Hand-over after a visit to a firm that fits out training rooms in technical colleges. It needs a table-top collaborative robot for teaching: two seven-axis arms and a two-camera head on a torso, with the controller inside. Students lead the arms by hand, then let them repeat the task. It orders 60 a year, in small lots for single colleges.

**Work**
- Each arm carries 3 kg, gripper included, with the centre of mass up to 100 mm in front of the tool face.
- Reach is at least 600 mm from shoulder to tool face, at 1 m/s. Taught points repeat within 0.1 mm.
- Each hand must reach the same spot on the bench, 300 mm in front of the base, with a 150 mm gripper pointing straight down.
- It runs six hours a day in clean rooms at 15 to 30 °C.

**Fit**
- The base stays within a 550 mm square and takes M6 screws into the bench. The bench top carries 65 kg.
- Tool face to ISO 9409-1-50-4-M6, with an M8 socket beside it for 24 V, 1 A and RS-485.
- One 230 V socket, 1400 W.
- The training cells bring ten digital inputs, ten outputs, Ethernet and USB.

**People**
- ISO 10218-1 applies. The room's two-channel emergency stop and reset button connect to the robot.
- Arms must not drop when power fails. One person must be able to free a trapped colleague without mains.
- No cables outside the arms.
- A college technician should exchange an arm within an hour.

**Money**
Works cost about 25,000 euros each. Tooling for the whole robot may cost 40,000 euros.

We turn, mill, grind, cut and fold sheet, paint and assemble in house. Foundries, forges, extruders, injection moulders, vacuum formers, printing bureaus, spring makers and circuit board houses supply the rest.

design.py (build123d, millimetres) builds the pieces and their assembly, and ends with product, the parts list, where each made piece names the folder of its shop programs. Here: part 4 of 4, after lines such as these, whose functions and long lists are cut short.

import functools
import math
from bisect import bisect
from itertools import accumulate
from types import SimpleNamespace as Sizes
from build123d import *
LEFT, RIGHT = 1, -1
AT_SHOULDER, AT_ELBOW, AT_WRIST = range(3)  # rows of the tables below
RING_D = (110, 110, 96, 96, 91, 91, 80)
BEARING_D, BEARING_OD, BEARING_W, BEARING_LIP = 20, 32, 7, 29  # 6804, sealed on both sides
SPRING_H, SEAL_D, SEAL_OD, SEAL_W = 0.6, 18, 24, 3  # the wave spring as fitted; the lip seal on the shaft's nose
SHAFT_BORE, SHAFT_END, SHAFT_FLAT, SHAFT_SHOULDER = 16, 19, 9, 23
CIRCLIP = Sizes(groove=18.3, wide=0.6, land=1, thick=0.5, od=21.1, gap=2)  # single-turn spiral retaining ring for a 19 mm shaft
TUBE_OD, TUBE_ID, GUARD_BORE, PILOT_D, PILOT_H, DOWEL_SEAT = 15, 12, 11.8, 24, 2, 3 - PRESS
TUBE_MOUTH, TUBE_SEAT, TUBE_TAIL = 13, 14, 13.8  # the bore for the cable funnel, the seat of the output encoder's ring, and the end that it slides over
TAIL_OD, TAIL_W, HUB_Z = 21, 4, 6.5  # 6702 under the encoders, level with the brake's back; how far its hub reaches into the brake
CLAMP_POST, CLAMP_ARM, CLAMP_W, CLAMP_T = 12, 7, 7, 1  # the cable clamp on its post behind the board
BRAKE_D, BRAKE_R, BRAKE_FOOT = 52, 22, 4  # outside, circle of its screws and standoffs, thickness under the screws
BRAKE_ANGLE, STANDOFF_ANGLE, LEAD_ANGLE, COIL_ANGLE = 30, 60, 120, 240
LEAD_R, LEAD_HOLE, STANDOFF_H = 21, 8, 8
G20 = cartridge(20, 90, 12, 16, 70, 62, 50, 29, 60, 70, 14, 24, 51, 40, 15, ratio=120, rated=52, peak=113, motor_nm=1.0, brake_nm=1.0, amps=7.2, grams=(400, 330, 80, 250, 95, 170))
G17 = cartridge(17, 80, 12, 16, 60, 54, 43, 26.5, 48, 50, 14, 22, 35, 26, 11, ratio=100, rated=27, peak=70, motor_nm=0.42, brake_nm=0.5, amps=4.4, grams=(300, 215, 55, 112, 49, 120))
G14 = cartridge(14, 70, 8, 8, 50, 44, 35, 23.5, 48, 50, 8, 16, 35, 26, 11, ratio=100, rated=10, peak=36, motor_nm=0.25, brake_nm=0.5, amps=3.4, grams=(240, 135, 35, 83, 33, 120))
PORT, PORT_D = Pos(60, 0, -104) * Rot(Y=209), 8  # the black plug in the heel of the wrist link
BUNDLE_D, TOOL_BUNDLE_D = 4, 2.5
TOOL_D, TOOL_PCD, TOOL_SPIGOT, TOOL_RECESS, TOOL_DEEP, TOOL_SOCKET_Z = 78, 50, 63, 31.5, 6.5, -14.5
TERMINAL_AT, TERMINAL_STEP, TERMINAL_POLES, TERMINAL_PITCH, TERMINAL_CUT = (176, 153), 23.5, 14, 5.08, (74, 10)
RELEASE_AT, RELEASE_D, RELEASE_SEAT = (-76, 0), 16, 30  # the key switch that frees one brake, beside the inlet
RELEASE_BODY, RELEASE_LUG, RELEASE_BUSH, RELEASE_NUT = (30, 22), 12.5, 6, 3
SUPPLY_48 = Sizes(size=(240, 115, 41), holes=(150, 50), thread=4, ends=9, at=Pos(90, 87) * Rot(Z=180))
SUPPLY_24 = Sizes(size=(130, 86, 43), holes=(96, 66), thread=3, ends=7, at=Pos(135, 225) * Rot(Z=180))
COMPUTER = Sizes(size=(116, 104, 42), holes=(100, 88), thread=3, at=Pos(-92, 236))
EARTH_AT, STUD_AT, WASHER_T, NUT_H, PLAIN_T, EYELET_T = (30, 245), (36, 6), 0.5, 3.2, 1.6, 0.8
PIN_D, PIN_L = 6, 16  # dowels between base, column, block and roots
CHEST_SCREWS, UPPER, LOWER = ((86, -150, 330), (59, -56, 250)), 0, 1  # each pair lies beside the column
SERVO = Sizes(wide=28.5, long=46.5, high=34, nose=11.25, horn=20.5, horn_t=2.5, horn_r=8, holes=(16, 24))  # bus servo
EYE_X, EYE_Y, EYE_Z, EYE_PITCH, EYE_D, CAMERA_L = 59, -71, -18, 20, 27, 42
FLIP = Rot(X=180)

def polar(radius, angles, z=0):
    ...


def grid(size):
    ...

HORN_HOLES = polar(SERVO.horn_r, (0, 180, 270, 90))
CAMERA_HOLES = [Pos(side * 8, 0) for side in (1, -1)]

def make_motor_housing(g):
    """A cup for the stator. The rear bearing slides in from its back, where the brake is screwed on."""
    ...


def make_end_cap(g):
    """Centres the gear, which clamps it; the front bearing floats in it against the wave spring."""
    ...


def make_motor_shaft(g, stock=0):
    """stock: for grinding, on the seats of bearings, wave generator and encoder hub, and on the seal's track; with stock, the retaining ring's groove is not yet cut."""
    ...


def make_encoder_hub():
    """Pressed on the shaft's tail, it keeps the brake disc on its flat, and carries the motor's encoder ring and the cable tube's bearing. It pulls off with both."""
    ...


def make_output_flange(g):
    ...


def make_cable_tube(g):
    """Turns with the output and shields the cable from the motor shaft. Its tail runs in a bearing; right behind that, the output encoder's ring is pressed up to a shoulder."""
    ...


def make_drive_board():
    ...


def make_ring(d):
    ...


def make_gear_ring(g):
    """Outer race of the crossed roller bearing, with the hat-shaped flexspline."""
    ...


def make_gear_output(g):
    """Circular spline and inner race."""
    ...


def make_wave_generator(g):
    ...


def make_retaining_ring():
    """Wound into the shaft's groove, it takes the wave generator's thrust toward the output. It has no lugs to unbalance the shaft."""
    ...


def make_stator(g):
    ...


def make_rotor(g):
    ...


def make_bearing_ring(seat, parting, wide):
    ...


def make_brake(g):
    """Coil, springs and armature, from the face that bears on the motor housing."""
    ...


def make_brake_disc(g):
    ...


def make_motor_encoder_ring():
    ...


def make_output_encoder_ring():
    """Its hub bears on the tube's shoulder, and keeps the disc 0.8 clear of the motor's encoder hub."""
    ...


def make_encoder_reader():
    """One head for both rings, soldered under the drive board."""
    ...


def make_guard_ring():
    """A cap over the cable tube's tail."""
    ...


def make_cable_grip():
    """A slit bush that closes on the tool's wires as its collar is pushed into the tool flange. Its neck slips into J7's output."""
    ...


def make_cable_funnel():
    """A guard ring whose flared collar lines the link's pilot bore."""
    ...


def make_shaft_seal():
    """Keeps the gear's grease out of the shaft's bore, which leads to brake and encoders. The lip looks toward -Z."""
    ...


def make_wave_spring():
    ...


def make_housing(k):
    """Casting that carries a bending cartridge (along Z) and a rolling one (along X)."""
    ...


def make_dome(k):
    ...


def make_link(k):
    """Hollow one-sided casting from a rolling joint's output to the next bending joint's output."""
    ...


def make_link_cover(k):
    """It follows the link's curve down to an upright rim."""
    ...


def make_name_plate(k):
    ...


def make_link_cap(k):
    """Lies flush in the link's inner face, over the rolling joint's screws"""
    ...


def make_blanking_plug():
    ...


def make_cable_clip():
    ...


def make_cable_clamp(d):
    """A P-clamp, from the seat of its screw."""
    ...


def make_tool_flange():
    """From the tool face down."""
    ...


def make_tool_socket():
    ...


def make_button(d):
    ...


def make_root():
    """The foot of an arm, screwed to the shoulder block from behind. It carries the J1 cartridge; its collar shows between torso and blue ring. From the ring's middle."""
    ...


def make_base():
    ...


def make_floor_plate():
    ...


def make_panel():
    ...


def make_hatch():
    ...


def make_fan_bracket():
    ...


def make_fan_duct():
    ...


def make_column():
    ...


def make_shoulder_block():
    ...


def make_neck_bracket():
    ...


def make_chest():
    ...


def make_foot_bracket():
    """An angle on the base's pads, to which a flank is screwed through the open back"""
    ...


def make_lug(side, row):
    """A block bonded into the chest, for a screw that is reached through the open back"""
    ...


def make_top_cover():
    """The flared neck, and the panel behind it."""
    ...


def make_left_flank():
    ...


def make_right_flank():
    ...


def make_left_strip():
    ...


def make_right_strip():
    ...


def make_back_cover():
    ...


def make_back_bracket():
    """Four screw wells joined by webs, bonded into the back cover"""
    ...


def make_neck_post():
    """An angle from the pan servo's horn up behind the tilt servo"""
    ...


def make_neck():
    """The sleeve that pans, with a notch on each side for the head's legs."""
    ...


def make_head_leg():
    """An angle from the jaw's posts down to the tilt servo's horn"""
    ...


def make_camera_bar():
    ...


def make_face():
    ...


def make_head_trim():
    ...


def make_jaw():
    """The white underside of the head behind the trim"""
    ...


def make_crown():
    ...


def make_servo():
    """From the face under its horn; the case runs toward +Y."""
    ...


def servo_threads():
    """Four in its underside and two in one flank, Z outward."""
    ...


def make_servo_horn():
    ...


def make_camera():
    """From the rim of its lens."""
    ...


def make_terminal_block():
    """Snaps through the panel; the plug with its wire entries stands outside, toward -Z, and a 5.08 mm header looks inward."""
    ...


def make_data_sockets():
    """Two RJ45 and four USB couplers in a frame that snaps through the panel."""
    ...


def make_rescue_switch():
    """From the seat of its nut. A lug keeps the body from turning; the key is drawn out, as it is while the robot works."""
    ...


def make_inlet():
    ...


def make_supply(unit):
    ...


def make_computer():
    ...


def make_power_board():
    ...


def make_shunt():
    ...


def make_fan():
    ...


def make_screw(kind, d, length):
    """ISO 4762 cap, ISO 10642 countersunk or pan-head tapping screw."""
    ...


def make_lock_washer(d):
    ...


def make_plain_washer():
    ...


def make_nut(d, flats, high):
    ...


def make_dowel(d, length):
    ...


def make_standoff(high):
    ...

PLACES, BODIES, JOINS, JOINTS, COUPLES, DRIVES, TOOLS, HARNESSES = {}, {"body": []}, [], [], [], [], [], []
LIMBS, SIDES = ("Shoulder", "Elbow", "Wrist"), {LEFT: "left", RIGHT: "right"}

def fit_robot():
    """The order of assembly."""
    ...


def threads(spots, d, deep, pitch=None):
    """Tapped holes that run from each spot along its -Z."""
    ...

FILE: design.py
def list_pieces():
    white, blue, bare, pieces = "#f4f4f2 paint", "#2b4fc4 paint", "aluminium", {}

    def made(material, finish, *names):
        pieces.update({name: {"folder": name.lower().replace(" ", "_"), "material": material, "finish": finish} for name in names})

    def bought(name, sold_as, material, finish, grams, **more):
        pieces[name] = {"bought": sold_as, "material": material, "finish": finish, "grams": grams, **more}

    made("aluminium A356", white, "Base", *(f"{limb} {part}" for limb in LIMBS for part in ("link", "housing")))
    made("aluminium A356", bare, "Shoulder block")
    made("ABS", white, "Chest", "Back cover")
    made("PA12", white, "Left flank", "Right flank")
    made("PA12", white, "Top cover", "Back bracket", "Left lug", "Right lug", "Left lower lug", "Right lower lug", "Neck", "Jaw", "Crown", *(f"{limb} {part}" for limb in LIMBS for part in ("link cover", "link cap", "dome")))
    made("ABS V0", white, "Hatch")
    made("foam", "black rubber", "Fan duct")
    made("PA12", blue, "Head trim", "Left strip", "Right strip")
    made("PA12", "#38383b paint", "Face")
    made("aluminium 6061-T6", white, "Root")
    made("aluminium 6061-T6", blue, *(f"Ring {d}" for d in RING_D))
    made("aluminium 6061-T6", bare, "Column", "Tool flange")
    made("aluminium 5052-H32", bare, "Floor plate", "Fan bracket", "Foot bracket", "Neck bracket", "Neck post", "Camera bar")
    made("aluminium 5052-H32", white, "Head leg", "Shoulder name plate", "Elbow name plate")
    made("steel DC01", white, "Socket panel")
    made("steel C45", "bright steel", "Encoder hub")
    made("FR4", "green plastic", "Drive board", "Power board")
    for g in (G20, G17, G14):
        made("aluminium 6061-T6", bare, *(f"{part} {g.size}" for part in ("Motor housing", "End cap", "Output flange", "Cable tube")))
        made("steel C45", "bright steel", f"Motor shaft {g.size}")
        gear = f"strain wave reducer, hat type {g.size}, high torque, {g.ratio} to 1, with sealed crossed roller bearing"
        motor = f"frameless torque motor {g.motor} x {g.stack}, bore {g.bore}, {g.motor_nm} N m, 48 V"
        brake = f"spring-applied brake {g.brake_nm} N m, 24 V 5 W, bore {SHAFT_END}, {BRAKE_D} x {g.brake}"
        bought(f"Gear ring {g.size}", gear, "alloy steel", "grey steel", g.grams[0])
        bought(f"Gear output {g.size}", gear, "bearing steel", "bright steel", g.grams[1], threads=threads(polar(g.out_pcd / 2, g.out_holes, g.high), 3, 8))
        bought(f"Wave generator {g.size}", gear, "alloy steel", "bright steel", g.grams[2])
        bought(f"Stator {g.size}", motor, "electrical steel and copper", "copper", g.grams[3])
        bought(f"Rotor {g.size}", motor, "steel and magnets", "blackened steel", g.grams[4])
        bought(f"Brake {g.brake}", brake, "steel", "zinc steel", g.grams[5], threads=threads([spot * FLIP for spot in polar(BRAKE_R, range(STANDOFF_ANGLE, 360, 120), -g.brake)], 3, 7.5))
        bought(f"Brake disc {g.brake}", brake, "steel hub with linings", "blackened steel", 9)
    encoder = "dual magnetic ring encoder, absolute, 17 bit on the motor and 19 bit on the output, 3.3 V"
    bought("Motor encoder ring", encoder, "steel", "black plastic", 8)
    bought("Output encoder ring", encoder, "steel", "black plastic", 6)
    bought("Encoder reader", encoder, "epoxy", "black plastic", 0.3)
    bought("Guard ring", f"cable guard cap for a {TUBE_SEAT} mm tube", "rubber NBR", "black rubber", 0.3)
    bought("Cable funnel", f"cable guard ring for a {TUBE_MOUTH} mm bore, with a flared collar of 23 mm", "rubber NBR", "black rubber", 1.4)
    bought("Cable grip", f"slit strain relief bush for a {PILOT_D} mm bore and a {TOOL_BUNDLE_D} mm cable", "rubber NBR", "black rubber", 1.4)
    bought("Retaining ring", f"spiral retaining ring (circlip) for a {SHAFT_END} mm shaft, light series, {CIRCLIP.thick} thick", "spring steel", "blackened steel", 0.3, flexible=True)
    bought("Blanking plug", f"blanking plug for an {PORT_D} mm hole", "rubber NBR", "black rubber", 0.6)
    bought("Shaft seal", f"rotary shaft seal {SEAL_D} x {SEAL_OD} x {SEAL_W}, one lip, for grease", "rubber NBR", "black rubber", 1.3)
    bought("Wave spring", "wave spring washer for a 32 mm bearing seat, 0.4 thick, free height 2, 55 N", "spring steel", "blackened steel", 0.6, flexible=True)
    for size, grams in (("M3", 0.06), ("M4", 0.1)):
        bought(f"Lock washer {size}", f"toothed lock washer DIN 6797 A for {size}", "spring steel", "zinc steel", grams)
    bought("Cable clip", "self-adhesive cable clip 4 mm", "PA6", "black plastic", 0.5)
    for size in (BUNDLE_D, TOOL_BUNDLE_D):
        bought(f"Cable clamp {size}", f"nylon P-clamp for a {size} mm cable and an M3 screw", "PA6", "black plastic", 0.3)
    for ring, grams in (("inner", 1.5), ("outer", 1.9)):
        bought(f"Tube bearing {ring} ring", f"thin ball bearing 6702 ZZ, {TUBE_OD} x {TAIL_OD} x {TAIL_W}", "bearing steel", "bright steel", grams)
    for name, sold_as, size in (("Tool socket", "M8 panel socket with leads, 4 poles, 30 V 3 A", 8), ("Teach button", "momentary push button M8 with leads, 36 V 1 A", 8)):
        bought(name, sold_as, "brass", "blackened steel", size - 3, threads=[{"male": True, "d": size, "pitch": 1, "from": (0, 0, 0), "to": (0, 0, 1 - size)}])
    bought("Rescue switch", f"rotary key switch M{RELEASE_D} with leads, 8 positions, 3-bit code and two contacts that open positively at 0, 28 V 2 A", "zinc", "chrome", 38,
           threads=[{"male": True, "d": RELEASE_D, "pitch": 1, "from": (0, 0, -3), "to": (0, 0, RELEASE_BUSH)}])
    bought("Switch nut", f"panel nut M{RELEASE_D} x 1, 19 across flats", "brass", "chrome", 3, threads=threads([Pos(0, 0, RELEASE_NUT)], RELEASE_D, RELEASE_NUT, 1))
    servo = "bus servo actuator 28.5 x 46.5 x 34, 24 V, 3.3 N m stall, with horn and idler"
    bought("Servo", servo, "aluminium", "dark grey plastic", 79, threads=threads(servo_threads(), 2.5, 5))
    bought("Servo horn", servo, "aluminium", bare, 3, threads=threads(HORN_HOLES, 2, SERVO.horn_t - 0.1))
    bought("Camera", "USB camera module with lens, 5 V 1 W", "aluminium", "black plastic", 45, threads=threads([Pos(0, 0, -CAMERA_L) * spot * FLIP for spot in CAMERA_HOLES], 2, 4))
    for name, colour in (("Terminal block", "#1f6b2a plastic"), ("Stop terminal block", "#b5481c plastic")):
        bought(name, f"snap-in feed-through terminal block, {TERMINAL_POLES} poles with two entries each, {TERMINAL_PITCH} mm, pin header inside, {'orange' if 'Stop' in name else 'green'}", "PA6", colour, 32)
    bought("Data sockets", "snap-in feed-through socket frame, 2 RJ45 and 4 USB-A", "ABS", "#9a9da0 plastic", 40)
    bought("Mains inlet", "power entry module, IEC C14 inlet with two-pole switch and 8 A fuse, 250 V", "PA6", "black plastic", 30)
    bought("Drive supply", "enclosed power supply 48 V 1000 W, 21 A, 240 x 115 x 41", "aluminium", bare, 1700, threads=threads([spot * FLIP for spot in grid(SUPPLY_48.holes)], 4, 5))
    bought("Logic supply", "enclosed power supply 24 V 250 W, 10.4 A, 130 x 86 x 43", "aluminium", bare, 550, threads=threads([spot * FLIP for spot in grid(SUPPLY_24.holes)], 3, 5))
    bought("Computer", "embedded controller 24 V 35 W, with 2 CAN FD, RS-485, 6 USB, 2 Ethernet, watchdog contact, 7 system inputs and a system output, 12 digital inputs and 12 outputs, 6 analogue inputs and a 24 V 1 A field supply", "aluminium", "black paint", 750, threads=threads([spot * FLIP for spot in grid(COMPUTER.holes)], 3, 5))
    bought("Braking resistor", "aluminium-housed braking resistor 8.2 ohm 100 W with thermal switch, 110 x 40 x 21", "aluminium", bare, 170)
    bought("Fan", "axial fan 60 x 60 x 25, 24 V 2 W, 38 m3/h", "PBT", "black plastic", 55)
    for name, high, grams in (("Standoff", STANDOFF_H, 1.8), ("Clamp post", CLAMP_POST, 2.6)):
        bought(name, f"male-female hexagon standoff M3 x {high} + 6, 5.5 across flats, brass", "brass", "brass", grams,
               threads=[*threads([Pos(0, 0, high)], 3, 6), {"male": True, "d": 3, "pitch": 0.5, "from": (0, 0, 0), "to": (0, 0, -6)}])
    pieces.update({"Bearing inner ring": {"bought": "BEARING 6804"}, "Bearing outer ring": {"bought": "BEARING 6804"}, "Dowel": {"bought": "ISO2338 3x8"}, "Earth screw": {"bought": "ISO4762 M4x6"},
                   "Earth stud": {"bought": "ISO4762 M4x20"}, "Nut M4": {"bought": "ISO4032 M4"}, "Washer M8": {"bought": "ISO7089 M8"}, "Frame dowel": {"bought": f"ISO2338 {PIN_D}x{PIN_L}"}})
    for kind, standard in (("Cap screw", "ISO4762"), ("Countersunk screw", "ISO10642"), ("Tapping screw", "TAPPING")):
        pieces.update({name: {"bought": name.replace(kind, standard)} for name in PLACES if name.startswith(kind)})
    return pieces


def both_arms(*angles):
    return {f"{arm} J{j + 1}": side * angle for side, arm in SIDES.items() for j, angle in enumerate(angles)}


def copies(piece, shape):
    return [place * shape for place in PLACES[piece]]


if __name__ == "__main__":
    order = fit_robot()
    assembly = Compound(children=[
        *copies("Base", make_base()),  # Base
        *copies("Socket panel", make_panel()),  # Socket panel
        *copies("Floor plate", make_floor_plate()),  # Floor plate
        *copies("Fan bracket", make_fan_bracket()),  # Fan bracket
        *copies("Column", make_column()),  # Column
        *copies("Shoulder block", make_shoulder_block()),  # Shoulder block
        *copies("Neck bracket", make_neck_bracket()),  # Neck bracket
        *copies("Chest", make_chest()),  # Chest
        *copies("Left flank", make_left_flank()),  # Left flank
        *copies("Right flank", make_right_flank()),  # Right flank
        *copies("Left strip", make_left_strip()),  # Left strip
        *copies("Right strip", make_right_strip()),  # Right strip
        *copies("Back cover", make_back_cover()),  # Back cover
        *copies("Neck post", make_neck_post()),  # Neck post
        *copies("Neck", make_neck()),  # Neck
        *copies("Head leg", make_head_leg()),  # Head leg
        *copies("Camera bar", make_camera_bar()),  # Camera bar
        *copies("Jaw", make_jaw()),  # Jaw
        *copies("Head trim", make_head_trim()),  # Head trim
        *copies("Face", make_face()),  # Face
        *copies("Crown", make_crown()),  # Crown
        *copies("Root", make_root()),  # Root
        *copies("Shoulder link", make_link(AT_SHOULDER)),  # Shoulder link
        *copies("Shoulder link cover", make_link_cover(AT_SHOULDER)),  # Shoulder link cover
        *copies("Shoulder link cap", make_link_cap(AT_SHOULDER)),  # Shoulder link cap
        *copies("Shoulder name plate", make_name_plate(AT_SHOULDER)),  # Shoulder name plate
        *copies("Shoulder housing", make_housing(AT_SHOULDER)),  # Shoulder housing
        *copies("Shoulder dome", make_dome(AT_SHOULDER)),  # Shoulder dome
        *copies("Elbow link", make_link(AT_ELBOW)),  # Elbow link
        *copies("Elbow link cover", make_link_cover(AT_ELBOW)),  # Elbow link cover
        *copies("Elbow link cap", make_link_cap(AT_ELBOW)),  # Elbow link cap
        *copies("Elbow name plate", make_name_plate(AT_ELBOW)),  # Elbow name plate
        *copies("Elbow housing", make_housing(AT_ELBOW)),  # Elbow housing
        *copies("Elbow dome", make_dome(AT_ELBOW)),  # Elbow dome
        *copies("Wrist link", make_link(AT_WRIST)),  # Wrist link
        *copies("Wrist link cover", make_link_cover(AT_WRIST)),  # Wrist link cover
        *copies("Wrist link cap", make_link_cap(AT_WRIST)),  # Wrist link cap
        *copies("Wrist housing", make_housing(AT_WRIST)),  # Wrist housing
        *copies("Wrist dome", make_dome(AT_WRIST)),  # Wrist dome
        *copies("Ring 110", make_ring(RING_D[0])),  # Ring 110
        *copies("Ring 96", make_ring(RING_D[2])),  # Ring 96
        *copies("Ring 91", make_ring(RING_D[4])),  # Ring 91
        *copies("Ring 80", make_ring(RING_D[6])),  # Ring 80
        *copies("Tool flange", make_tool_flange()),  # Tool flange
        *copies("Motor housing 20", make_motor_housing(G20)),  # Motor housing 20
        *copies("End cap 20", make_end_cap(G20)),  # End cap 20
        *copies("Motor shaft 20", make_motor_shaft(G20)),  # Motor shaft 20
        *copies("Output flange 20", make_output_flange(G20)),  # Output flange 20
        *copies("Cable tube 20", make_cable_tube(G20)),  # Cable tube 20
        *copies("Gear ring 20", make_gear_ring(G20)),  # Gear ring 20
        *copies("Gear output 20", make_gear_output(G20)),  # Gear output 20
        *copies("Wave generator 20", make_wave_generator(G20)),  # Wave generator 20
        *copies("Stator 20", make_stator(G20)),  # Stator 20
        *copies("Rotor 20", make_rotor(G20)),  # Rotor 20
        *copies("Motor housing 17", make_motor_housing(G17)),  # Motor housing 17
        *copies("End cap 17", make_end_cap(G17)),  # End cap 17
        *copies("Motor shaft 17", make_motor_shaft(G17)),  # Motor shaft 17
        *copies("Output flange 17", make_output_flange(G17)),  # Output flange 17
        *copies("Cable tube 17", make_cable_tube(G17)),  # Cable tube 17
        *copies("Gear ring 17", make_gear_ring(G17)),  # Gear ring 17
        *copies("Gear output 17", make_gear_output(G17)),  # Gear output 17
        *copies("Wave generator 17", make_wave_generator(G17)),  # Wave generator 17
        *copies("Stator 17", make_stator(G17)),  # Stator 17
        *copies("Rotor 17", make_rotor(G17)),  # Rotor 17
        *copies("Motor housing 14", make_motor_housing(G14)),  # Motor housing 14
        *copies("End cap 14", make_end_cap(G14)),  # End cap 14
        *copies("Motor shaft 14", make_motor_shaft(G14)),  # Motor shaft 14
        *copies("Output flange 14", make_output_flange(G14)),  # Output flange 14
        *copies("Cable tube 14", make_cable_tube(G14)),  # Cable tube 14
        *copies("Gear ring 14", make_gear_ring(G14)),  # Gear ring 14
        *copies("Gear output 14", make_gear_output(G14)),  # Gear output 14
        *copies("Wave generator 14", make_wave_generator(G14)),  # Wave generator 14
        *copies("Stator 14", make_stator(G14)),  # Stator 14
        *copies("Rotor 14", make_rotor(G14)),  # Rotor 14
        *copies("Brake 15", make_brake(G20)),  # Brake 15
        *copies("Brake disc 15", make_brake_disc(G20)),  # Brake disc 15
        *copies("Brake 11", make_brake(G17)),  # Brake 11
        *copies("Brake disc 11", make_brake_disc(G17)),  # Brake disc 11
        *copies("Bearing inner ring", make_bearing_ring(BEARING_D, 23.9, BEARING_W)),  # Bearing inner ring
        *copies("Bearing outer ring", make_bearing_ring(BEARING_OD, 24, BEARING_W)),  # Bearing outer ring
        *copies("Tube bearing inner ring", make_bearing_ring(TUBE_OD, 17.4, TAIL_W)),  # Tube bearing inner ring
        *copies("Tube bearing outer ring", make_bearing_ring(TAIL_OD, 17.5, TAIL_W)),  # Tube bearing outer ring
        *copies("Encoder hub", make_encoder_hub()),  # Encoder hub
        *copies("Motor encoder ring", make_motor_encoder_ring()),  # Motor encoder ring
        *copies("Output encoder ring", make_output_encoder_ring()),  # Output encoder ring
        *copies("Encoder reader", make_encoder_reader()),  # Encoder reader
        *copies("Drive board", make_drive_board()),  # Drive board
        *copies("Guard ring", make_guard_ring()),  # Guard ring
        *copies("Cable clip", make_cable_clip()),  # Cable clip
        *copies("Cable clamp 4", make_cable_clamp(BUNDLE_D)),  # Cable clamp 4
        *copies("Cable clamp 2.5", make_cable_clamp(TOOL_BUNDLE_D)),  # Cable clamp 2.5
        *copies("Clamp post", make_standoff(CLAMP_POST)),  # Clamp post
        *copies("Tool socket", make_tool_socket()),  # Tool socket
        *copies("Servo", make_servo()),  # Servo
        *copies("Servo horn", make_servo_horn()),  # Servo horn
        *copies("Camera", make_camera()),  # Camera
        *copies("Terminal block", make_terminal_block()),  # Terminal block
        *copies("Stop terminal block", make_terminal_block()),  # Stop terminal block
        *copies("Data sockets", make_data_sockets()),  # Data sockets
        *copies("Mains inlet", make_inlet()),  # Mains inlet
        *copies("Computer", make_computer()),  # Computer
        *copies("Power board", make_power_board()),  # Power board
        *copies("Braking resistor", make_shunt()),  # Braking resistor
        *copies("Fan", make_fan()),  # Fan
        *copies("Dowel", make_dowel(3, 8)),  # Dowel
        *copies("Frame dowel", make_dowel(PIN_D, PIN_L)),  # Frame dowel
        *copies("Standoff", make_standoff(STANDOFF_H)),  # Standoff
        *copies("Drive supply", make_supply(SUPPLY_48)),  # Drive supply
        *copies("Logic supply", make_supply(SUPPLY_24)),  # Logic supply
        *copies("Earth screw", make_screw("ISO4762", 4, 6)),  # Earth screw
        *copies("Top cover", make_top_cover()),  # Top cover
        *copies("Foot bracket", make_foot_bracket()),  # Foot bracket
        *copies("Left lug", make_lug(LEFT, UPPER)),  # Left lug
        *copies("Right lug", make_lug(RIGHT, UPPER)),  # Right lug
        *copies("Left lower lug", make_lug(LEFT, LOWER)),  # Left lower lug
        *copies("Right lower lug", make_lug(RIGHT, LOWER)),  # Right lower lug
        *copies("Retaining ring", make_retaining_ring()),  # Retaining ring
        *copies("Blanking plug", make_blanking_plug()),  # Blanking plug
        *copies("Teach button", make_button(8)),  # Teach button
        *copies("Rescue switch", make_rescue_switch()),  # Rescue switch
        *copies("Switch nut", make_nut(RELEASE_D, 19, RELEASE_NUT)),  # Switch nut
        *copies("Cable funnel", make_cable_funnel()),  # Cable funnel
        *copies("Cable grip", make_cable_grip()),  # Cable grip
        *copies("Shaft seal", make_shaft_seal()),  # Shaft seal
        *copies("Wave spring", make_wave_spring()),  # Wave spring
        *copies("Hatch", make_hatch()),  # Hatch
        *copies("Fan duct", make_fan_duct()),  # Fan duct
        *copies("Back bracket", make_back_bracket()),  # Back bracket
        *copies("Lock washer M3", make_lock_washer(3)),  # Lock washer M3
        *copies("Lock washer M4", make_lock_washer(4)),  # Lock washer M4
        *copies("Washer M8", make_plain_washer()),  # Washer M8
        *copies("Nut M4", make_nut(4, 7, NUT_H)),  # Nut M4
        *copies("Earth stud", make_screw("ISO4762", 4, 20)),  # Earth stud
        *copies("Cap screw M2x4", make_screw("ISO4762", 2, 4)),  # Cap screw M2x4
        *copies("Cap screw M2x5", make_screw("ISO4762", 2, 5)),  # Cap screw M2x5
        *copies("Cap screw M2x6", make_screw("ISO4762", 2, 6)),  # Cap screw M2x6
        *copies("Cap screw M2.5x8", make_screw("ISO4762", 2.5, 8)),  # Cap screw M2.5x8
        *copies("Cap screw M3x6", make_screw("ISO4762", 3, 6)),  # Cap screw M3x6
        *copies("Cap screw M3x8", make_screw("ISO4762", 3, 8)),  # Cap screw M3x8
        *copies("Cap screw M3x10", make_screw("ISO4762", 3, 10)),  # Cap screw M3x10
        *copies("Cap screw M3x16", make_screw("ISO4762", 3, 16)),  # Cap screw M3x16
        *copies("Cap screw M3x22", make_screw("ISO4762", 3, 22)),  # Cap screw M3x22
        *copies("Cap screw M3x30", make_screw("ISO4762", 3, 30)),  # Cap screw M3x30
        *copies("Cap screw M4x10", make_screw("ISO4762", 4, 10)),  # Cap screw M4x10
        *copies("Cap screw M4x12", make_screw("ISO4762", 4, 12)),  # Cap screw M4x12
        *copies("Cap screw M5x16", make_screw("ISO4762", 5, 16)),  # Cap screw M5x16
        *copies("Cap screw M6x25", make_screw("ISO4762", 6, 25)),  # Cap screw M6x25
        *copies("Cap screw M8x30", make_screw("ISO4762", 8, 30)),  # Cap screw M8x30
        *copies("Countersunk screw M3x8", make_screw("ISO10642", 3, 8)),  # Countersunk screw M3x8
        *copies("Tapping screw 2.2x6.5", make_screw("TAPPING", 2.2, 6.5)),  # Tapping screw 2.2x6.5
        *copies("Tapping screw 2.9x13", make_screw("TAPPING", 2.9, 13)),  # Tapping screw 2.9x13
        *copies("Tapping screw 4.2x16", make_screw("TAPPING", 4.2, 16)),  # Tapping screw 4.2x16
    ])
    product = {
        "name": "Dual-arm collaborative robot",
        "yearly": 60,
        "pieces": list_pieces(),
        "bodies": BODIES,
        # In the arms every screw in metal is set with thread locker, and the gears' faces are joined with flange sealant; neither is listed as a join
        "joins": JOINS,
        "joints": JOINTS,
        "couples": COUPLES,
        "drives": DRIVES,
        "tools": TOOLS,  # bare flanges: the grippers are the user's
        # 230 V, 6.1 A: fused and switched inlet to both supplies; earth to a stud in the base, and from there by a lead each to the floor plate and both supplies.
        # 48 V, 21 A: drive supply to the power board, through two power relays, a soft start and a fuse for each arm, then from drive board to drive board (10 A an arm:
        # J1 to J4 together at rated torque and full speed take 9.8). What the motors feed back, a chopper on the power board burns in the braking resistor.
        # 24 V, 10.4 A: logic supply to the power board, and through its fuses to stop loop, fan, computer (which feeds cameras and field terminals) and the arms' controllers and tools.
        # 24 V behind the stop relays, 4.1 A: the power relays' coils, the head's servos and each arm's brake line. Without that line all brakes close and all gate drivers are off.
        # Each joint's motor (three soldered leads), brake (two-pole plug) and encoders (head under the board) hang on its own drive board, on the arm's CAN bus.
        # J7's board also ends that bus and reads the teach button. It gives the tool socket 24 V 1 A (pins 1 and 3), which stays on in a stop, and an RS-485 pair of its own.
        # Stop and reset buttons are the user's, on the orange terminal block. The drives start only as the reset button is let go again: a jammed or shorted one starts nothing.
        # Rescue: the key switch is turned from 0 to the number of one joint, which opens the stop loop and feeds the brake lines, from the logic supply or from a 24 V battery on that block.
        # Both hands are then free to hold the arm at its flange. While its teach button is held, that one joint's brake opens, and its drive shorts the windings:
        # under the stretched arm and its payload, the shoulder creeps at about 4 degrees a second and the elbow at 9. Above 15, the computer cuts the brake lines.
        "harnesses": HARNESSES,
        "order": order,
        "show": [
            {"move": {**both_arms(25, 35, 25, -45, 0, 20, 0), "head tilt": -25, "head pan": -30}, "seconds": 1.5},
            {"move": {**both_arms(-15, 20, 33, 5, -42, 64, 60), "head pan": 35, "head tilt": 12}, "seconds": 1.5},
            {"move": {**both_arms(9, 29, -26, 5, -43, 2, 0), "head pan": 0, "head tilt": -3}, "seconds": 1.5},
            {"move": {**both_arms(3, 22, -26, 3, -42, 10, -150), "right J7": 0}, "seconds": 1.5},
            {"move": {**both_arms(0, 0, 0, 0, 0, 0, 0), "head tilt": 0}, "seconds": 1.5}],
        "stands": False,
        "mounted": ["Base-1"],  # by eight M6 screws through its toes into the table
        "spec": {"grams": 55000, "volts": 230, "watts": 1400, "mates": [[tool["on"], f"PCD {TOOL_PCD}"] for tool in TOOLS]},
    }
